Club racers fly small quadcopters round gates by the view from an on-board camera, and they crash several times a day. They fit their own motors, boards, cameras and battery. They need a bare racing quadcopter frame of the 160 mm class (160 mm between diagonal motor axes) that takes these parts and can be repaired at the field. A specialist maker will sell it through dealers who also stock spares: 3,000 frames a year, at a works cost of at most $16. The maker's trade is circuit boards and small plastic parts. It will buy no new machines and pay for at most two new moulds.

The frame must take:

- motors up to 18 mm across, with M2 screws on circles of 9 to 12 mm, and 76 mm propellers whose blades run 10 to 20 mm above the motor's seat (14 g together)
- one or two boards, 36 mm square and 7 mm tall, with M3 holes on a 30.5 mm square
- a 12 g pilot camera, held by its 14 mm lens barrel and set by hand anywhere from level to 45° up
- a 50 g recording camera, 21 mm wide, on a 12 mm strap and shielded from motor vibration
- a 70 g battery, 65 x 35 mm, on a 15 mm strap

| Need | Target or limit |
|---|---|
| Frame mass | aim 50 g, limit 65 g |
| Length x width x height, at any used camera tilt | 175 x 150 x 70 mm |
| Blade to frame | at least 2 mm |
| Full thrust, 3.3 N a motor, in a 180 g build | motor rises 1 mm at most; cameras stay set |
| Landing, 7 N a foot | only the feet touch |
| Knock up or down at a motor | 50 N without a break |
| Repair of a broken motor mount | 5 minutes, one hex key, boards left wired |

**Design reasoning**

Positions are from the frame's centre, with the nose forward and heights from the floor.

**What the loads come to**

Four motors at 3.3 N give a 180 g build 13.2 / 0.18 = 73 m/s², of which about 10 only carries its weight; the mounts feel all 73. A build with everything on is heavier and climbs more slowly. Taking 73 for that one too, to be safe, the recording camera pulls with 3.7 N, the battery with 5.1 N and the pilot camera with 0.9 N. Landing puts 7 N on each foot. The 50 N knock is the hardest case and sizes the arms.

**Breaking in small pieces**

1. *Four bolt-on arms on a middle plate.* A one-piece cross needs a blank of about 131 x 131 mm, and one crash scraps all of it. Four arms of 60 x 18 mm and a plate of 109 x 44 mm take about half that sheet. Each arm is symmetric, so one spare fits every corner.

2. *Glass-epoxy (FR4), not carbon.* Carbon would save about 6 g and more than halve the bending. But it is dearer, and the maker's board line already drills and routes FR4. The cost limit and the ban on new machines decide it. FR4 also can't short the boards.

3. *Arms 2 mm thick.* At the root holes, 17.4 mm less two holes of 2.2 leaves 13 mm, so the section modulus is 13 x 2² / 6 = 8.7 mm³. The knock gives 50 x 43 / 8.7 = 248 MPa, against 400 MPa in bending. Sheet of 1.6 mm would reach 388 MPa and leave nothing for the stress round the holes. Even 2 mm leaves only a factor of 1.6 there, and a hole in a bent plate can about double the stress. At full thrust a shank averaging 12 mm wide rises 3.3 x 43³ / (3 x 22,000 x 8) = 0.5 mm.

4. *Arms swept only 15° from the cross axis.* Arms aimed at the centre would put their roots about 26 mm out to each side, and the deck would have to be over 60 mm wide. Swept, the roots lie 15 mm out and 45 mm fore and aft. The deck stays 44 mm wide and its middle is free for boards.

**Blades, boards and belly**

5. *Root screws 43 mm from the motor axis.* The nearest upper standoff, 4 mm thick, then clears the blade by 43.3 - 2 - 38 = 3.3 mm. Upper standoffs of 25 mm put the top plate 5 mm above the highest blade, which matters because the plate's nose overhangs the propeller circle by about 1.4 mm.

6. *Each root screw also holds a standoff.* One screw goes up through plate and arm into an upper standoff. The other goes down into a lower one. Eight screws hold four arms and eight standoffs without a nut.

7. *Boards hang below the arms.* They would also fit above, in the 25 mm under the top plate, but would take the room that the receiver and the pilot camera's leads need. The price is one more deck and a low belly. Lower standoffs of 14 mm leave 8 mm over the 6 mm nylon board spacers. Three hole patterns take one board in the middle, or two 39.5 mm apart. The spacers supplied serve one board.

8. *Legs of 20 mm, and low heads under the belly.* The lowest heads stand 2.3 mm above the floor. Landing bends an arm 7 x 31.5³ / (3 x 22,000 x 8) = 0.4 mm. At about 40 N a leg, counting the arms' bend alone, the steel heads under the standoffs touch, 0.5 mm before the screws that carry the board.

**Two cameras, two kinds of hold**

9. *One screw holds tilt and lens.* Fixed wedges can't give every angle, and side plates depend on the camera's case. A split nylon ring hangs on a bracket's tongue instead, and its cross screw closes the lugs on the tongue and the ring on the barrel. The price is that slackening the tilt also frees the lens.

10. *A disc spring sets the friction.* It gives 110 N when flat, of which the lens liner takes about 9. The rest holds the tilt with 100 x 0.3 x 1.5 mm x 2 faces = 90 N mm, taking a friction of 0.3. At the ring's centre the camera pulls with 0.9 x 12.4 = 11 N mm; weight 20 mm behind it would make that 21. A knock on the lens makes the hinge slip.

11. *A foam liner grips the barrel.* Rigid plastic would grip one barrel and drop the next. The 1.5 mm strip is squeezed 0.4 mm. At 0.4 MPa over 104 mm² and a friction of 0.6 it holds about 25 N.

12. *Ring and bracket in glass-filled nylon, PA6-GF30.* They are the two moulds allowed. The glass limits creep under the spring and keeps the bracket's thin bars stiff.

13. *The recording camera rides on its own small plate.* Strapped to the top plate, it would get all the motors' shake. Four bought silicone balls carry the plate 10 mm higher, with about 2 mm of travel down and 1 mm up.

14. *The battery sits behind that plate.* The bay is 71 mm long, up to the heads of the rear screws. The top plate narrows to 30 mm near the bay's middle, so that a 15 mm strap can't creep along it.

**Making 3,000 a year**

- Plates (1.2 mm) and arms (2 mm): drilled and routed FR4, black mask, no copper. Tumbling breaks the edges for straps and leads. Inside corners are rounded for the cutter.
- Ring and bracket: injection moulded with 1° of draft, except in the short holes and on the lugs and tongue. Side pins form the pivot holes.
- Liner: cut on a steel-rule die from self-adhesive urethane foam.
- Bought: aluminium standoffs and legs tapped M2 right through, dampers, nylon spacers, brass insert, screws and disc spring.

**Assembly**

1. Lay the arms on the middle plate. Screw the upper standoffs on from below and the lower ones from above. Even up the diagonals, then tighten. All M2 screws get thread locker.
2. Screw on the legs.
3. Fit the spacers to the bottom plate, and that plate to the lower standoffs.
4. Set the insert and liner in the ring. Screw the bracket under the top plate, hang the ring on it and tighten the pivot screw until its spring is flat, no further.
5. Pinch the dampers into the top plate and screw that plate down. Button the camera plate on last, because it covers the front screws.

**Leads and repair**

Battery leads pass through a 9 mm hole in the middle plate, others through 7 mm holes between the arm roots. Ties go through slots in the bottom plate.

To change an arm, take out two root screws and the leg screw, all with a 1.5 mm key, slide the arm out and move the motor to the spare. Small holes in the top plate let the key reach the covered screws. The battery comes off first, and for a front arm the camera plate too.

**Check against the brief**

| Target | Verdict |
|---|---|
| Mass | Aim missed, limit met: about 57 g (decks 23, arms 12, standoffs and legs 6.5, screws and spacers 8.5, camera plate and dampers 6, hinge 1). Even carbon would leave about 51 g. The aim stays open: lighten the decks and screws, or ask the client to take 57 g |
| Size | Met: 155 x 131 x 61 mm, at 45° tilt and with the dampers stretched |
| Blade gap | Met at rest, with 3.3 mm; about 2.9 with the arm bent, and the middle plate's share is to be tested |
| Motor rise | 0.5 mm for the arm alone; the middle plate's share is to be tested |
| Cameras stay set | To be tested: by the sums above tilt and lens hold several times over, but on assumed friction; the recording camera's sag on its dampers under 3.7 N has yet to be worked out |
| Vibration shielding | To be tested |
| Landing | To be tested: the arms use 0.4 of the 2.3 mm, and the middle plate's bend comes on top |
| 50 N knock | Not shown: 248 MPa in the arm before the holes' effect, which may carry it past 400, and the middle plate needs the standoffs and the other decks to share the load, as 13 mm of its 1.2 mm sheet alone would reach 689 MPa. Before the test, thicken the arm (2.4 mm gives 172 MPa and adds about 2.4 g to the frame) or show a milder hole effect, and work out the sharing or thicken the plate |
| Repair | One key for the three frame screws, and for the whole job if the motor's screws take 1.5 mm too; the boards stay wired, as their deck stays on; the time, with the motor's own screws, is to be tested |
| Motors, boards, cameras, battery | Met for the sizes given, which leave out the pilot camera's case: the ring turns from level to 45°, but the case's room behind it has to be checked on real cameras; an 18 mm motor clears the leg screw's head by 0.6 mm |
| Moulds, machines | Met: two moulds, no new machine |
| Works cost | Not costed; FR4, one arm for four corners and catalogue standoffs and dampers serve it, but parts, routing, moulding and labour must be added up against the $16 |

Weak spots:

- The belly is low, and a hard landing reaches it.
- With 14 g on its end an arm held rigidly rings near 110 Hz (√(6,600 / 0.014) / 2π), which the motors pass through at low speed.
- Creep and frost could bring the tilt's hold down to about 50 N mm, still to be tested.

design.py (build123d, millimetres) builds the pieces and their assembly, and ends with product, the parts list, where each made piece names the folder of its shop programs. Its other words: bodies: what moves as one, the first standing still; joins: how the copies of a body hold; joints: a tree, each at 0 in the pose drawn; holds_by: the pair that keeps a setting, or hand, or load; stops: copies that meet at the end of a range; springs: their two ends; order: each copy with the way it comes from, and how far; show: about six seconds of the product at work; carries: the load of its use; yearly: how many are made in a year; spec: the ratings, loads, sizes and flows of such a product; tools: tool points with their payload.

FILE: design.py
"""Bare mm FPV racing quadcopter frame: three decks, four bolt-on arms, a tilting lens ring and a damped camera plate."""
from math import cos, radians, sin, sqrt, tan

from build123d import *


# ---- Stack, from the floor up; the nose points to -y
PLATE_T, ARM_T = 1.2, 2
LEG_L, LOWER_L, UPPER_L = 20, 14, 25
DAMPER_GAP = 10
ARM_Z = LEG_L
MIDDLE_Z = ARM_Z - PLATE_T
LOWER_Z = MIDDLE_Z - LOWER_L
BOTTOM_Z = LOWER_Z - PLATE_T
UPPER_Z = ARM_Z + ARM_T
TOP_Z = UPPER_Z + UPPER_L
DAMPER_Z = TOP_Z + PLATE_T
CAMERA_Z = DAMPER_Z + DAMPER_GAP

# ---- Threads and their holes
M2, M2_PITCH, M2_CLEAR = 2, 0.4, 2.2
M3, M3_PITCH, M3_CLEAR = 3, 0.5, 3.2

# ---- Arm: motor axis at its origin, root toward -y. Outlines are the right half, as (x, y, corner radius)
WHEELBASE, SWEEP = 160, 15
PAD_D, PAD_BLEND, SHAFT_HOLE_D = 18, 8, 4
MOTOR_CIRCLES = (9, 12)  # M2 bolt circles of 1104 and 1306 motors
LEG_AT, ROOT_AT, ROOT_PITCH = 11.5, 43, 10
ARM_OUTLINE = [(8.7, -51, 4), (8.7, -38.5, 4), (6.7, -35.5, 5), (5.4, -19.5, 3), (6.4, -17.2, 3), (6, -1, 0)]
MOTOR_XY = WHEELBASE / 2 / sqrt(2)
CORNERS = [(-1, -1), (1, -1), (1, 1), (-1, 1)]  # front left, front right, rear right, rear left


def on_arms(along, across=0):
    """The same place on all four arms: so far inboard of the motor axis, and so far aside toward nose or tail."""
    a = radians(SWEEP)
    x, y = MOTOR_XY - along * cos(a) - across * sin(a), MOTOR_XY - along * sin(a) + across * cos(a)
    return [(sx * x, sy * y) for sx, sy in CORNERS]


def both_sides(*places):
    return [(side * x, y) for x, y in places for side in (-1, 1)]


MOTORS, LEGS = on_arms(0), on_arms(LEG_AT)
UPPER_POSTS, LOWER_POSTS = on_arms(ROOT_AT, ROOT_PITCH / 2), on_arms(ROOT_AT, -ROOT_PITCH / 2)

# ---- Cut-outs that the decks share
SLOT_W = 3
CHEVRON_REACH, CHEVRON_W, CHEVRON_PITCH, CHEVRON_BLEND = 5, 2.8, 10, 1.2

# ---- Top plate
TOP_OUTLINE = [(13.5, -75, 2), (15, -64.5, 2), (17.8, -62.5, 2), (23.4, -37, 3), (17.6, -28, 3), (17.6, 2, 5),
               (15, 7, 3), (15, 25, 3), (22.6, 36.5, 3), (17, 55.5, 3)]
TAIL_SLOT_Y, TAIL_SLOT_L, TAIL_SLOT_PITCH, TAIL_SLOTS = 41.7, 20, 10, 3
TOP_CHEVRON_Y, TOP_CHEVRONS = 4.8, 2
ARROW_OUTLINE = [(0, 21.8, 1.2), (4.6, 26.5, 1.1)]
KEY_HOLE_D = 2.2  # passes the 1.5 mm hex key to the root screws

# ---- Middle plate
MIDDLE_OUTLINE = [(17, -54.7, 3), (22.3, -36.5, 2), (16, -25, 3), (16, 1.5, 5), (14.6, 6.5, 3), (14.6, 25.5, 3),
                  (22, 37, 2), (17, 54.7, 3)]
NOTCH_D, NOTCH_Y, NOTCH_BLEND = 13, 56.5, 2
LEAD_HOLE_D, LEAD_HOLE_Y = 7, 43.3
CENTRE_HOLE_D = 9  # for the battery leads
MIDDLE_CHEVRON_Y, MIDDLE_CHEVRONS = -34.5, 3
MIDDLE_TAIL_CHEVRON_Y, MIDDLE_TAIL_CHEVRONS = 12, 2
MIDDLE_SLOT, MIDDLE_SLOT_L = (10.7, -11.5), 18
TIE_HOLE_D, TIE_HOLES = 3, both_sides((8.7, 31.5), (6.7, 40.5))

# ---- Bottom plate
BOARD_PITCH = 30.5  # standard flight-controller pattern, M3
BOARD_ROWS = (-19.75, 0, 19.75)  # middles of the three patterns
BOARD_EAR_D, POST_EAR_D, EAR_BLEND = 6, 5.2, 1
BOTTOM_HALF_W, (POST_X, POST_Y) = 17.5, LOWER_POSTS[2]
BOTTOM_OUTLINE = [(9.5, -49.5, 2), (BOTTOM_HALF_W, -41.5, 0), (BOTTOM_HALF_W, POST_Y, 0), (POST_X, POST_Y + POST_EAR_D / 2, 0)]
NOSE_HOLE_D, NOSE_HOLE_Y = 9.5, -40.3
TIE_SLOT_W = 2
BOTTOM_SLOTS = [(8.5, -40, 15), (11.4, -23.5, 9), (11.4, 0, 23), (11.4, 23.5, 9)]  # x, y, length
BOTTOM_CHEVRON_Y, BOTTOM_CHEVRONS = -29.5, 6
SPACERS = [(sx * BOARD_PITCH / 2, sy * BOARD_PITCH / 2) for sx, sy in CORNERS]
BOARD_HOLES = [(x, y + row) for row in BOARD_ROWS for x, y in SPACERS]

# ---- Camera plate, drawn about its centre hole
CAMERA_Y = -47
CAMERA_OUTLINE = [(10.5, -24.3, 3), (17.7, -19, 3), (17.7, -12.5, 2), (16, -10.7, 1), (16, 9, 1), (17.7, 10.8, 2), (17.7, 24, 3.5)]
CAMERA_HOLE_D, CAMERA_SLOT_X, CAMERA_SLOT_L = 10, 11, 15
DAMPER_SEATS = both_sides((7.5, -17), (10, 17))
DAMPER_HOLE_D = 6.5
DAMPER_SQUASH, DAMPER_STRETCH = 2, 1
DAMPERS = [(x, y + CAMERA_Y) for x, y in DAMPER_SEATS]

# ---- Damper ball, bought
BELLY_D, COLLAR_D, COLLAR_H, FLANGE_D, FLANGE_T, FLANGE_R, DAMPER_BORE = 12, 10, 2.3, 9.6, 0.8, 0.3, 4.2
SEAT_D, SEAT_H, BELLY_WALL = 8, 1.2, 1.5
NECK_D = DAMPER_HOLE_D + 0.4  # squeezed in its hole, so that the deck can't rattle

# ---- Standoffs and legs, bought
POST_D, POST_CHAMFER = 4, 0.2
THREAD_LEAD_IN = 0.1  # they are tapped right through, so no screw runs into a thread's end

# ---- Camera hinge
HINGE_Y, HINGE_DROP = -72.4, 6
HINGE_Z = TOP_Z - HINGE_DROP
TILT = 30  # as set, upward from level
TILT_RANGE = (-97, 97)  # used from 0 to 45; a knock folds the ring away until its necks meet the bracket's block
DRAFT = 1
LENS_D = 14  # barrel of an M12 board-camera lens, 13.9 to 14
RING_BORE = LENS_D + 0.2  # the front lip guides the barrel; the liner behind it grips
RING_WALL, RING_DEPTH, RING_DROP, SHOULDER_R, RING_EDGE_R, LENS_LEAD_IN = 2.4, 4.5, 12.4, 1.5, 0.4, 0.3
THROAT_R = SHOULDER_R + RING_WALL
LINER_T, LINER_W, LINER_ARC, LINER_GLUE = 1.5, 3, 285, 0.05  # self-adhesive strip in a rebate behind the lip
LINER_SQUEEZE = 0.4  # a side: the barrel spreads the slack lugs, and the screw draws them home against 9 N and presses the liner so far
LINER_BORE = LENS_D - 2 * LINER_SQUEEZE
REBATE_D, REBATE_ARC, REBATE_BLEND = LINER_BORE + 2 * (LINER_T + LINER_GLUE), LINER_ARC + 6, 0.3
KNUCKLE_L, TONGUE_W, TONGUE_D, KNUCKLE_GAP = 10, 2.8, 4.2, 0.3
LUG_PLAY = 0.1  # lets the ring slip over the tongue; drawn as moulded, though the screw closes it
PIVOT_D, PIVOT_PITCH, PIVOT_L, PIVOT_CLEAR = 1.6, 0.35, 10, 1.8
INSERT_D, INSERT_L = 2.6, 3  # brass, set into the left lug from outside, so that the screw pulls it onto its shoulder
SPRING_D, SPRING_BORE, SPRING_T = 4, 1.7, 0.25  # disc spring, drawn pressed flat; it keeps the lugs on the tongue as the nylon creeps
SPRING_FREE_H, SPRING_NEWTONS = 0.35, 110  # gives the tilt about 90 N mm of friction
BRACKET_W, BRACKET_T, BRACKET_PITCH, EAR_H, BLOCK_L = 4.5, 1.2, 20.6, 2.8, 8.6
BLOCK_BLEND, TONGUE_BLEND, POCKET_BLEND, EAR_R = 0.4, 0.15, 0.5, 0.6
BLOCK_H = HINGE_DROP - RING_DEPTH / 2 - KNUCKLE_GAP
POCKET_L, POCKET_W, POCKET_H = 5.6, 1.6, 2.5  # cores out the block
BRACKET_SCREW_D, BRACKET_SCREW_L, BRACKET_CLEAR, BRACKET_PILOT = 1.4, 4, 1.7, 1.2
BRACKET_SCREWS = both_sides((BRACKET_PITCH / 2, HINGE_Y))

# ---- Bought parts
DECK_SCREW_L, ROOT_SCREW_L = 6, 8
CAP_D, CAP_CHAMFER = 3.8, 0.15
CAP_FORM = (2, 1.5, 1.1)  # ISO 4762 M2: head height, key, socket depth
LOW_CAP_FORM = (1.3, 1.3, 0.9)  # under the bottom plate, 2.3 clear of the floor; a landing bends the arms 0.4
SPACER_AF, SPACER_L, SPACER_CHAMFER = 5.5, 6, 0.3
SPACER_SCREW_L = 4  # leaves half of the spacer's thread to the board's screw
BRACKET_SCREW_FORM, PIVOT_FORM = (2.8, 1.1, 0.2), (3.2, 1.3, 0.2)  # head diameter, head height, tip chamfer
SPACER_SCREW_FORM = (6, 0.8, 0.4)  # a wafer head: in a hard landing the heads under the standoffs touch first and spare the board
BRACKET_SCREW_PITCH = 0.45  # a blunt thread-forming screw for plastics


def outline(half):
    """A face that is symmetric about the y axis, from the rounded corners of its right half."""
    corners = [*half, *[(-x, y, r) for x, y, r in reversed(half) if x]]
    with BuildSketch() as face:
        Polygon(*[(x, y) for x, y, _ in corners], align=None)
        for x, y, r in corners:
            if r:
                fillet(face.vertices().sort_by_distance((x, y, 0))[0], r)
    return face.sketch


def sharp_corners(sketch):
    """The corners of a sketch that are not rounded yet."""
    loops = [face.outer_wire().order_edges() for face in sketch.faces()]
    kinks = [a @ 1 for edges in loops for a, b in zip(edges, [*edges[1:], edges[0]]) if (a % 1).get_angle(b % 0) > 1]
    return [sketch.vertices().sort_by_distance(point)[0] for point in kinks]


def chevrons(first_y, count):
    """A row of V-shaped slots that point to the nose."""
    with BuildSketch() as row:
        with Locations(*[(0, first_y + k * CHEVRON_PITCH) for k in range(count)]):
            for side in (-1, 1):
                with Locations((side * CHEVRON_REACH / 2, CHEVRON_REACH / 2)):
                    SlotCenterToCenter(CHEVRON_REACH * sqrt(2), CHEVRON_W, rotation=side * 45)
        fillet(sharp_corners(row), CHEVRON_BLEND)
    return row.sketch


def make_arm():
    inner, outer = (d / 2 for d in MOTOR_CIRCLES)
    with BuildPart() as arm:
        with BuildSketch() as blank:
            add(outline(ARM_OUTLINE))
            Circle(PAD_D / 2)
            fillet(sharp_corners(blank), PAD_BLEND)
        extrude(amount=ARM_T)
        with BuildSketch():
            with PolarLocations((inner + outer) / 2, 4, start_angle=45):
                SlotCenterToCenter(outer - inner, M2_CLEAR)
        extrude(amount=ARM_T, mode=Mode.SUBTRACT)
        Hole(SHAFT_HOLE_D / 2)
        with Locations((0, -LEG_AT), *both_sides((ROOT_PITCH / 2, -ROOT_AT))):
            Hole(M2_CLEAR / 2)
    return arm.part


def make_top_plate():
    with BuildPart() as plate:
        extrude(outline(TOP_OUTLINE), PLATE_T)
        with BuildSketch():
            with Locations((0, TAIL_SLOT_Y)), GridLocations(0, TAIL_SLOT_PITCH, 1, TAIL_SLOTS):
                SlotOverall(TAIL_SLOT_L, SLOT_W)
            add(outline(ARROW_OUTLINE))
            add(chevrons(TOP_CHEVRON_Y, TOP_CHEVRONS))
        extrude(amount=PLATE_T, mode=Mode.SUBTRACT)
        with Locations(*UPPER_POSTS):
            Hole(M2_CLEAR / 2)
        with Locations(*LOWER_POSTS):
            Hole(KEY_HOLE_D / 2)
        with Locations(*DAMPERS):
            Hole(DAMPER_HOLE_D / 2)
        with Locations(*BRACKET_SCREWS):
            Hole(BRACKET_CLEAR / 2)
    return plate.part


def make_middle_plate():
    with BuildPart() as plate:
        with BuildSketch() as blank:
            add(outline(MIDDLE_OUTLINE))
            with Locations((0, -NOTCH_Y), (0, NOTCH_Y)):
                Circle(NOTCH_D / 2, mode=Mode.SUBTRACT)
            fillet(sharp_corners(blank), NOTCH_BLEND)
        extrude(amount=PLATE_T)
        with BuildSketch():
            with Locations(*both_sides(MIDDLE_SLOT)):
                SlotOverall(MIDDLE_SLOT_L, SLOT_W, rotation=90)
            add(chevrons(MIDDLE_CHEVRON_Y, MIDDLE_CHEVRONS))
            add(chevrons(MIDDLE_TAIL_CHEVRON_Y, MIDDLE_TAIL_CHEVRONS))
        extrude(amount=PLATE_T, mode=Mode.SUBTRACT)
        Hole(CENTRE_HOLE_D / 2)
        with Locations((0, -LEAD_HOLE_Y), (0, LEAD_HOLE_Y)):
            Hole(LEAD_HOLE_D / 2)
        with Locations(*TIE_HOLES):
            Hole(TIE_HOLE_D / 2)
        with Locations(*UPPER_POSTS, *LOWER_POSTS):
            Hole(M2_CLEAR / 2)
    return plate.part


def make_bottom_plate():
    with BuildPart() as plate:
        with BuildSketch() as blank:
            add(outline(BOTTOM_OUTLINE))
            with Locations(*BOARD_HOLES):
                Circle(BOARD_EAR_D / 2)
            with Locations(*LOWER_POSTS):
                Circle(POST_EAR_D / 2)
            fillet(sharp_corners(blank), EAR_BLEND)
        extrude(amount=PLATE_T)
        with BuildSketch():
            for x, y, length in BOTTOM_SLOTS:
                with Locations(*both_sides((x, y))):
                    SlotOverall(length, TIE_SLOT_W, rotation=90)
            add(chevrons(BOTTOM_CHEVRON_Y, BOTTOM_CHEVRONS))
        extrude(amount=PLATE_T, mode=Mode.SUBTRACT)
        with Locations((0, NOSE_HOLE_Y)):
            Hole(NOSE_HOLE_D / 2)
        with Locations(*BOARD_HOLES):
            Hole(M3_CLEAR / 2)
        with Locations(*LOWER_POSTS):
            Hole(M2_CLEAR / 2)
    return plate.part


def make_camera_plate():
    with BuildPart() as plate:
        extrude(outline(CAMERA_OUTLINE), PLATE_T)
        with BuildSketch():
            with Locations(*both_sides((CAMERA_SLOT_X, 0))):
                SlotOverall(CAMERA_SLOT_L, SLOT_W, rotation=90)
        extrude(amount=PLATE_T, mode=Mode.SUBTRACT)
        Hole(CAMERA_HOLE_D / 2)
        with Locations(*DAMPER_SEATS):
            Hole(DAMPER_HOLE_D / 2)
    return plate.part


def post(length):
    """A round standoff with an M2 thread right through."""
    with BuildPart() as tube:
        Cylinder(POST_D / 2, length, align=(Align.CENTER, Align.CENTER, Align.MIN))
        chamfer(tube.edges().filter_by(GeomType.CIRCLE), POST_CHAMFER)
        Hole(M2 / 2)
        chamfer(tube.edges(Select.LAST).filter_by(GeomType.CIRCLE), THREAD_LEAD_IN)
    return tube.part


def make_upper_standoff():
    return post(UPPER_L)


def make_lower_standoff():
    return post(LOWER_L)


def make_leg():
    return post(LEG_L)


def make_damper():
    """A hollow ball with a collar, neck and flange at each end; z = 0 is the face of the lower plate."""
    middle, end = DAMPER_GAP / 2, -PLATE_T - FLANGE_T
    with BuildPart() as damper:
        with BuildSketch(Plane.XZ) as section:
            with BuildLine():
                Polyline((DAMPER_BORE / 2, COLLAR_H), (DAMPER_BORE / 2, end), (FLANGE_D / 2, end), (FLANGE_D / 2, -PLATE_T),
                         (NECK_D / 2, -PLATE_T), (NECK_D / 2, 0), (SEAT_D / 2, 0), (COLLAR_D / 2, SEAT_H), (COLLAR_D / 2, COLLAR_H))
                TangentArc((BELLY_D / 2, middle), (COLLAR_D / 2, COLLAR_H), tangent=(0, -1))
                Line((BELLY_D / 2, middle), (BELLY_D / 2 - BELLY_WALL, middle))
                TangentArc((BELLY_D / 2 - BELLY_WALL, middle), (DAMPER_BORE / 2, COLLAR_H), tangent=(0, -1))
            make_face()
            fillet(section.vertices().group_by(Axis.Y)[0], FLANGE_R)
            mirror(about=Plane.XZ.offset(-middle))
        revolve(axis=Axis.Z)
    return damper.part


def lens_arc(outside, angle):
    """So many degrees of a ring round the lens, open toward the throat, on the back face of the camera ring."""
    with BuildSketch(Plane.XZ.offset(-RING_DEPTH / 2)) as arc:
        with Locations((0, -RING_DROP)):
            Circle(outside / 2)
            Circle(LINER_BORE / 2, mode=Mode.SUBTRACT)
            Polygon((0, 0), *both_sides((outside * tan(radians(180 - angle / 2)), outside)), align=None, mode=Mode.SUBTRACT)
    return arc.sketch


def liner_rebate():
    """The room for the liner, with rounded corners; it ends short of the necks."""
    with BuildPart() as room:
        extrude(lens_arc(REBATE_D, REBATE_ARC), LINER_W)
        back, bore = room.faces().sort_by(Axis.Y)[-1], room.faces().filter_by(GeomType.CYLINDER).sort_by(SortBy.AREA)[0]
        fillet(room.edges() - back.edges() - bore.edges(), REBATE_BLEND)
    return room.part


def make_camera_ring():
    """The split lens clamp, hanging plumb from its pivot, which is the x axis."""
    slit, r = TONGUE_W + LUG_PLAY, RING_DEPTH / 2
    with BuildPart() as ring:
        with BuildSketch(Plane.XZ) as body:
            with Locations((0, -RING_DROP)):
                Circle(RING_BORE / 2 + RING_WALL)
            Rectangle(slit + 2 * RING_WALL, RING_DROP, align=(Align.CENTER, Align.MAX))
            fillet(body.vertices().filter_by_position(Axis.Y, -RING_DROP / 2, -r), SHOULDER_R)
        extrude(amount=r)
        draft(ring.faces() - ring.faces().filter_by(Axis.Y), Plane.XZ, DRAFT)
        fillet(ring.faces().sort_by(Axis.Y)[0].edges().sort_by(Axis.Z)[:-1], RING_EDGE_R)
        mirror(about=Plane.XZ)
        with BuildSketch(Plane.YZ):
            Circle(r)
        extrude(amount=KNUCKLE_L / 2, both=True)
        with BuildSketch(Plane.XZ) as opening:
            with Locations((0, -RING_DROP)):
                Circle(RING_BORE / 2)
            Rectangle(slit, 2 * RING_DROP)
            fillet(opening.vertices().filter_by_position(Axis.Y, -RING_DROP / 2, -r), THROAT_R)
        extrude(amount=RING_DEPTH, both=True, mode=Mode.SUBTRACT)
        with Locations(*[Plane((0, side * r, -RING_DROP), z_dir=(0, -side, 0)) for side in (-1, 1)]):
            Cone(RING_BORE / 2 + LENS_LEAD_IN, RING_BORE / 2 - LENS_LEAD_IN, 2 * LENS_LEAD_IN,
                 align=(Align.CENTER, Align.CENTER, Align.MIN), mode=Mode.SUBTRACT)
        add(liner_rebate(), mode=Mode.SUBTRACT)
        with Locations(Plane((-KNUCKLE_L / 2, 0, 0), z_dir=(-1, 0, 0))):
            CounterBoreHole(PIVOT_CLEAR / 2, INSERT_D / 2, INSERT_L)
    return ring.part


def make_lens_liner():
    """A foam strip as it lies in the ring without a lens; it takes up the scatter of barrel and moulding, and the nylon's swelling."""
    with BuildPart() as liner:
        extrude(lens_arc(LINER_BORE + 2 * LINER_T, LINER_ARC), LINER_W)
    return liner.part


def make_hinge_bracket():
    """A bar with two screw bosses, a block and the hinge's tongue; z = 0 lies against the top plate."""
    down = Plane.XY.rotated((180, 0, 0))
    bosses = both_sides((BRACKET_PITCH / 2, 0))
    end, block, lean = (BRACKET_PITCH + BRACKET_W) / 2, BLOCK_L / 2, (BLOCK_H - BRACKET_T) * tan(radians(DRAFT))
    with BuildPart() as boss:
        with BuildSketch(down):
            Circle(BRACKET_W / 2)
        extrude(amount=EAR_H, taper=DRAFT)
        fillet(boss.edges().sort_by(Axis.Z)[0], EAR_R)
    with BuildPart() as bracket:
        with BuildSketch(down):
            SlotCenterToCenter(BRACKET_PITCH, BRACKET_W)
        extrude(amount=BLOCK_H, taper=DRAFT)
        with BuildSketch(Plane.XZ):
            add(outline([(block - lean, -BLOCK_H, 0), (block, -BRACKET_T, BLOCK_BLEND), (end, -BRACKET_T, 0), (end, 0, 0)]))
        extrude(amount=BRACKET_W, both=True, mode=Mode.INTERSECT)
        with Locations(*bosses):
            add(boss.part)
        with BuildSketch(Plane.YZ):
            with Locations((0, -HINGE_DROP)):
                Circle(TONGUE_D / 2)
                Rectangle(TONGUE_D, HINGE_DROP - BLOCK_H, align=(Align.CENTER, Align.MIN))
                Circle(PIVOT_CLEAR / 2, mode=Mode.SUBTRACT)
        extrude(amount=TONGUE_W / 2, both=True)
        roots = bracket.edges().filter_by(Axis.Y).filter_by_position(Axis.X, -TONGUE_W, TONGUE_W)
        fillet(roots, TONGUE_BLEND)
        with BuildSketch(down):
            SlotOverall(POCKET_L, POCKET_W)
        extrude(amount=POCKET_H, taper=DRAFT, mode=Mode.SUBTRACT)
        fillet(bracket.edges(Select.LAST).group_by(Axis.Z)[0], POCKET_BLEND)
        with Locations(*bosses):
            Hole(BRACKET_PILOT / 2)
    return bracket.part


def cap_screw(length, head_h, key_af, key_depth):
    with BuildPart() as screw:
        Cylinder(CAP_D / 2, head_h, align=(Align.CENTER, Align.CENTER, Align.MIN))
        Cylinder(M2 / 2, length, align=(Align.CENTER, Align.CENTER, Align.MAX))
        rims = screw.edges().filter_by(GeomType.CIRCLE).sort_by(Axis.Z)
        chamfer([rims[0], rims[-1]], CAP_CHAMFER)
        with BuildSketch(Plane.XY.offset(head_h)):
            RegularPolygon(key_af / 2, 6, major_radius=False)
        extrude(amount=-key_depth, mode=Mode.SUBTRACT)
    return screw.part


def pan_screw(d, length, head_d, head_h, tip):
    """A pan-head screw with a cross recess and a blunt tip."""
    with BuildPart() as screw:
        with BuildSketch(Plane.XZ) as section:
            Polygon((0, -length), (d / 2 - tip, -length), (d / 2, tip - length), (d / 2, 0),
                    (head_d / 2, 0), (head_d / 2, head_h), (0, head_h), align=None)
            fillet(section.vertices().sort_by_distance((head_d / 2, head_h, 0))[0], head_h / 2)
        revolve(axis=Axis.Z)
        for plane in (Plane.XZ, Plane.YZ):
            with BuildSketch(plane):
                Polygon((-d / 2, head_h), (-d / 8, head_h - d / 2), (d / 8, head_h - d / 2), (d / 2, head_h), align=None)
            extrude(amount=d / 8, both=True, mode=Mode.SUBTRACT)
    return screw.part


def make_deck_screw():
    return cap_screw(DECK_SCREW_L, *CAP_FORM)


def make_root_screw():
    return cap_screw(ROOT_SCREW_L, *CAP_FORM)


def make_belly_screw():
    return cap_screw(DECK_SCREW_L, *LOW_CAP_FORM)


def make_bracket_screw():
    return pan_screw(BRACKET_SCREW_D, BRACKET_SCREW_L, *BRACKET_SCREW_FORM)


def make_pivot_screw():
    return pan_screw(PIVOT_D, PIVOT_L, *PIVOT_FORM)


def make_pivot_spring():
    with BuildPart() as disc:
        Cylinder(SPRING_D / 2, SPRING_T, align=(Align.CENTER, Align.CENTER, Align.MIN))
        Hole(SPRING_BORE / 2)
    return disc.part


def make_pivot_insert():
    with BuildPart() as insert:
        Cylinder(INSERT_D / 2, INSERT_L, align=(Align.CENTER, Align.CENTER, Align.MAX))
        Hole(PIVOT_D / 2)
    return insert.part


def make_spacer_screw():
    return pan_screw(M3, SPACER_SCREW_L, *SPACER_SCREW_FORM)


def make_board_spacer():
    with BuildPart() as spacer:
        Cylinder(SPACER_AF / sqrt(3), SPACER_L, align=(Align.CENTER, Align.CENTER, Align.MIN))
        chamfer(spacer.edges().filter_by(GeomType.CIRCLE), SPACER_CHAMFER)
        with BuildSketch():
            RegularPolygon(SPACER_AF / 2, 6, major_radius=False)
        extrude(amount=SPACER_L, mode=Mode.INTERSECT)
        Hole(M3 / 2)
    return spacer.part


if __name__ == "__main__":
    arm, leg, damper = make_arm(), make_leg(), make_damper()
    upper_standoff, lower_standoff = make_upper_standoff(), make_lower_standoff()
    deck_screw, root_screw, bracket_screw = make_deck_screw(), make_root_screw(), make_bracket_screw()
    belly_screw, board_spacer, spacer_screw = make_belly_screw(), make_board_spacer(), make_spacer_screw()
    head_down, tilted = Rot(180, 0, 0), Pos(0, HINGE_Y, HINGE_Z) * Rot(-TILT, 0, 0)
    assembly = Compound(children=[
        Pos(0, 0, MIDDLE_Z) * make_middle_plate(),  # Middle plate-1
        Pos(0, 0, TOP_Z) * make_top_plate(),  # Top plate-1
        Pos(0, 0, BOTTOM_Z) * make_bottom_plate(),  # Bottom plate-1
        Pos(0, CAMERA_Y, CAMERA_Z) * make_camera_plate(),  # Camera plate-1
        *[Pos(x, y, ARM_Z) * Rot(0, 0, sx * (sy * SWEEP - 90)) * arm for (x, y), (sx, sy) in zip(MOTORS, CORNERS)],  # Arm
        *[Pos(x, y, 0) * leg for x, y in LEGS],  # Leg
        *[Pos(x, y, UPPER_Z) * upper_standoff for x, y in UPPER_POSTS],  # Upper standoff
        *[Pos(x, y, LOWER_Z) * lower_standoff for x, y in LOWER_POSTS],  # Lower standoff
        *[Pos(x, y, DAMPER_Z) * damper for x, y in DAMPERS],  # Damper
        Pos(0, HINGE_Y, TOP_Z) * make_hinge_bracket(),  # Hinge bracket-1
        tilted * make_camera_ring(),  # Camera ring-1
        tilted * make_lens_liner(),  # Lens liner-1
        Pos(-KNUCKLE_L / 2, HINGE_Y, HINGE_Z) * Rot(0, -90, 0) * make_pivot_insert(),  # Pivot insert-1
        Pos(KNUCKLE_L / 2, HINGE_Y, HINGE_Z) * Rot(0, 90, 0) * make_pivot_spring(),  # Pivot spring-1
        Pos(KNUCKLE_L / 2 + SPRING_T, HINGE_Y, HINGE_Z) * Rot(0, 90, 0) * make_pivot_screw(),  # Pivot screw-1
        *[Pos(x, y, DAMPER_Z) * bracket_screw for x, y in BRACKET_SCREWS],  # Bracket screw
        *[Pos(x, y, MIDDLE_Z) * head_down * root_screw for x, y in UPPER_POSTS],  # Root screw
        *[Pos(x, y, UPPER_Z) * root_screw for x, y in LOWER_POSTS],  # Root screw
        *[Pos(x, y, UPPER_Z) * deck_screw for x, y in LEGS],  # Deck screw
        *[Pos(x, y, BOTTOM_Z) * head_down * belly_screw for x, y in LOWER_POSTS],  # Belly screw
        *[Pos(x, y, DAMPER_Z) * deck_screw for x, y in UPPER_POSTS],  # Deck screw
        *[Pos(x, y, LOWER_Z) * board_spacer for x, y in SPACERS],  # Board spacer
        *[Pos(x, y, BOTTOM_Z) * head_down * spacer_screw for x, y in SPACERS],  # Spacer screw
    ])


def copies(name, first=1, count=4):
    return [f"{name}-{k}" for k in range(first, first + count)]


def steel_screw(name, d, length, pitch, grams):
    """A black screw; with a negative pitch it forms its own thread."""
    return {"bought": name, "material": "steel", "finish": "blackened steel", "grams": grams,
            "threads": [{"male": True, "d": d, "pitch": pitch, "from": [0, 0, 0], "to": [0, 0, -length]}]}


def standoff(length, grams):
    return {"bought": f"aluminium round standoff M2 x {length}, threaded right through, outside {POST_D}, anodised red",
            "material": "aluminium 6061-T6", "finish": "#c8202c anodised aluminium", "grams": grams,
            "threads": [{"male": False, "d": M2, "pitch": M2_PITCH, "from": [0, 0, 0], "to": [0, 0, length]}]}


UP, DOWN, BEHIND_LENS = [0, 0, 1], [0, 0, -1], [0, cos(radians(TILT)), -sin(radians(TILT))]
THRUST, FLYING_KG = 3.3, 0.18  # newtons a motor; mass of a light build
CAMERA_KG, PILOT_CAMERA_KG, BATTERY_KG = 0.05, 0.012, 0.07
CLIMB = 4 * THRUST / FLYING_KG  # m/s2 at full throttle
LANDING = 7  # newtons a leg: a heavy build of 280 g at 10 g
LENS_AT = [0, HINGE_Y - RING_DROP * sin(radians(TILT)), HINGE_Z - RING_DROP * cos(radians(TILT))]
LAMINATE = {"material": "FR4", "finish": "#3c3837 plastic"}
# Glass-filled, so that the clamp keeps its grip and the bracket stays stiff while the hinge slips
GLASS_NYLON = {"material": "PA6-GF30", "finish": "#202022 plastic"}
LINER = {"material": "foam", "finish": "#202022 rubber"}  # firm microcellular urethane, 0.4 MPa at a quarter's squeeze, low in compression set
PIVOT_SET = (f"pan head screw M{PIVOT_D} x {PIVOT_L} with captive disc spring {SPRING_D} x {SPRING_T}, "
             f"{SPRING_FREE_H} high when free, {SPRING_NEWTONS} N when flat")

# The frame is sold bare: motors, propellers, boards, cameras and battery are the buyer's, so it has no drives or cables.
product = {
    "name": "Mm FPV racing quadcopter frame",
    "yearly": 3000,
    "pieces": {
        "Top plate": {"folder": "top_plate", **LAMINATE},
        "Middle plate": {"folder": "middle_plate", **LAMINATE},
        "Bottom plate": {"folder": "bottom_plate", **LAMINATE},
        "Camera plate": {"folder": "camera_plate", **LAMINATE},
        "Arm": {"folder": "arm", **LAMINATE},
        "Upper standoff": standoff(UPPER_L, grams=0.69),
        "Lower standoff": standoff(LOWER_L, grams=0.39),
        "Leg": standoff(LEG_L, grams=0.55),
        "Damper": {"bought": f"hollow gimbal damping ball {BELLY_D} x {DAMPER_GAP}, for holes of {DAMPER_HOLE_D}, silicone 40 Shore A",
                   "material": "silicone", "finish": "#d2d0d4 rubber", "grams": 0.8},
        "Camera ring": {"folder": "camera_ring", **GLASS_NYLON},
        "Hinge bracket": {"folder": "hinge_bracket", **GLASS_NYLON},
        "Lens liner": {"folder": "lens_liner", **LINER},
        "Deck screw": {"bought": f"ISO4762 M2x{DECK_SCREW_L}", "finish": "blackened steel"},
        "Root screw": {"bought": f"ISO4762 M2x{ROOT_SCREW_L}", "finish": "blackened steel"},
        "Belly screw": steel_screw(f"low head socket cap screw M2 x {DECK_SCREW_L}", M2, DECK_SCREW_L, M2_PITCH, grams=0.22),
        "Bracket screw": steel_screw(f"thread-forming screw for plastics PB {BRACKET_SCREW_D} x {BRACKET_SCREW_L}, pan head, cross recess, blunt tip",
                                     BRACKET_SCREW_D, BRACKET_SCREW_L, -BRACKET_SCREW_PITCH, grams=0.08),
        "Pivot screw": steel_screw(PIVOT_SET, PIVOT_D, PIVOT_L, PIVOT_PITCH, grams=0.2),
        "Pivot spring": {"bought": PIVOT_SET, "material": "spring steel", "finish": "blackened steel", "grams": 0.02},
        "Pivot insert": {"bought": f"INSERT M{PIVOT_D}x{INSERT_L}"},
        "Board spacer": {"bought": f"hexagon standoff M3 x {SPACER_L}, female-female, {SPACER_AF} across flats, nylon",
                         "material": "PA6", "finish": "white plastic", "grams": 0.14,
                         "threads": [{"male": False, "d": M3, "pitch": M3_PITCH, "from": [0, 0, SPACER_L], "to": [0, 0, 0]}]},
        "Spacer screw": steel_screw(f"wafer head screw M3 x {SPACER_SCREW_L}, cross recess", M3, SPACER_SCREW_L, M3_PITCH, grams=0.35),
    },
    "bodies": {"frame": ["Middle plate-1"], "camera deck": ["Camera plate-1"],
               "lens ring": ["Camera ring-1", "Lens liner-1", "Pivot insert-1", "Pivot spring-1", "Pivot screw-1"]},
    "joins": [*[[damper, plate, "snap"] for damper in copies("Damper") for plate in ("Top plate-1", "Camera plate-1")],
              ["Lens liner-1", "Camera ring-1", "glue"], ["Pivot insert-1", "Camera ring-1", "press"]],
    "joints": [
        {"name": "camera tilt", "type": "hinge", "on": "frame", "moves": "lens ring", "at": [0, HINGE_Y, HINGE_Z], "axis": [-1, 0, 0],
         "range": [angle - TILT for angle in TILT_RANGE], "holds_by": ["Camera ring-1", "Hinge bracket-1"]},
        {"name": "damper travel", "type": "slide", "on": "frame", "moves": "camera deck", "at": [0, CAMERA_Y, CAMERA_Z], "axis": [0, 0, 1],
         "range": [-DAMPER_SQUASH, DAMPER_STRETCH]},
    ],
    "springs": [{"copy": name, "from": ["frame", [x, y, DAMPER_Z]], "to": ["camera deck", [x, y, CAMERA_Z]]} for name, (x, y) in zip(copies("Damper"), DAMPERS)],
    "stops": [{"joint": "camera tilt", "at": angle - TILT, "between": ["Camera ring-1", "Hinge bracket-1"]} for angle in TILT_RANGE],
    "order": [
        {"put": ["Middle plate-1"]},
        {"put": copies("Arm"), "from": UP, "travel": 10},
        {"put": copies("Upper standoff"), "from": UP, "travel": 10},
        {"put": copies("Root screw"), "from": DOWN, "travel": 12},
        {"put": copies("Lower standoff"), "from": DOWN, "travel": 10},
        {"put": copies("Root screw", 5), "from": UP, "travel": 35},
        {"put": copies("Leg"), "from": DOWN, "travel": 10},
        {"put": copies("Deck screw"), "from": UP, "travel": 12},
        {"group": "lower deck", "steps": [
            {"put": ["Bottom plate-1"]},
            {"put": copies("Board spacer"), "from": UP, "travel": 10},
            {"put": copies("Spacer screw"), "from": DOWN, "travel": 10}]},
        {"put": ["@lower deck"], "from": DOWN, "travel": 20},
        {"put": copies("Belly screw"), "from": DOWN, "travel": 12},
        {"group": "lens clamp", "steps": [
            {"put": ["Camera ring-1"]},
            {"put": ["Pivot insert-1"], "from": [-1, 0, 0], "travel": 10},
            {"put": ["Lens liner-1"], "from": BEHIND_LENS, "travel": 10}]},
        {"group": "upper deck", "steps": [
            {"put": ["Top plate-1"]},
            {"put": ["Hinge bracket-1"], "from": DOWN, "travel": 10},
            {"put": copies("Bracket screw", count=2), "from": UP, "travel": 10},
            {"put": ["@lens clamp"], "from": DOWN, "travel": 15},
            {"put": ["Pivot screw-1", "Pivot spring-1"], "from": [1, 0, 0], "travel": 25},
            {"put": copies("Damper"), "from": UP, "travel": 10}]},
        {"put": ["@upper deck"], "from": UP, "travel": 35},
        {"put": copies("Deck screw", 5), "from": UP, "travel": 20},
        {"put": ["Camera plate-1"], "from": UP, "travel": 10},
    ],
    "show": [
        {"move": {"camera tilt": -TILT}, "seconds": 1.2},
        {"move": {"camera tilt": 60 - TILT}, "seconds": 1.8},
        {"move": {"camera tilt": 0}, "seconds": 1},
        {"move": {"damper travel": -DAMPER_SQUASH}, "seconds": 0.5},
        {"move": {"damper travel": DAMPER_STRETCH}, "seconds": 0.6},
        {"move": {"damper travel": -DAMPER_SQUASH / 2}, "seconds": 0.5},
        {"move": {"damper travel": 0}, "seconds": 0.4},
    ],
    "tools": [
        {"on": "Camera plate-1", "at": [0, CAMERA_Y, CAMERA_Z + PLATE_T], "payload_kg": CAMERA_KG},
        {"on": "Camera ring-1", "at": LENS_AT, "payload_kg": PILOT_CAMERA_KG},
    ],
    "carries": [{"on": [name], "newtons": round(kg * CLIMB, 1)}
                for name, kg in (("Camera plate-1", CAMERA_KG), ("Camera ring-1", PILOT_CAMERA_KG), ("Top plate-1", BATTERY_KG))],
    "spec": {
        "grams": 50,
        "mates": [["Bottom plate-1", f"holes {BOARD_PITCH}"], *[[name, f"PCD {MOTOR_CIRCLES[1]}"] for name in copies("Arm")]],
        "loads": [*[{"on": name, "newtons": THRUST, "way": UP, "at": [x, y, UPPER_Z]} for name, (x, y) in zip(copies("Arm"), MOTORS)],
                  *[{"on": name, "newtons": LANDING, "way": UP, "at": [x, y, 0]} for name, (x, y) in zip(copies("Leg"), LEGS)]],
    },
}
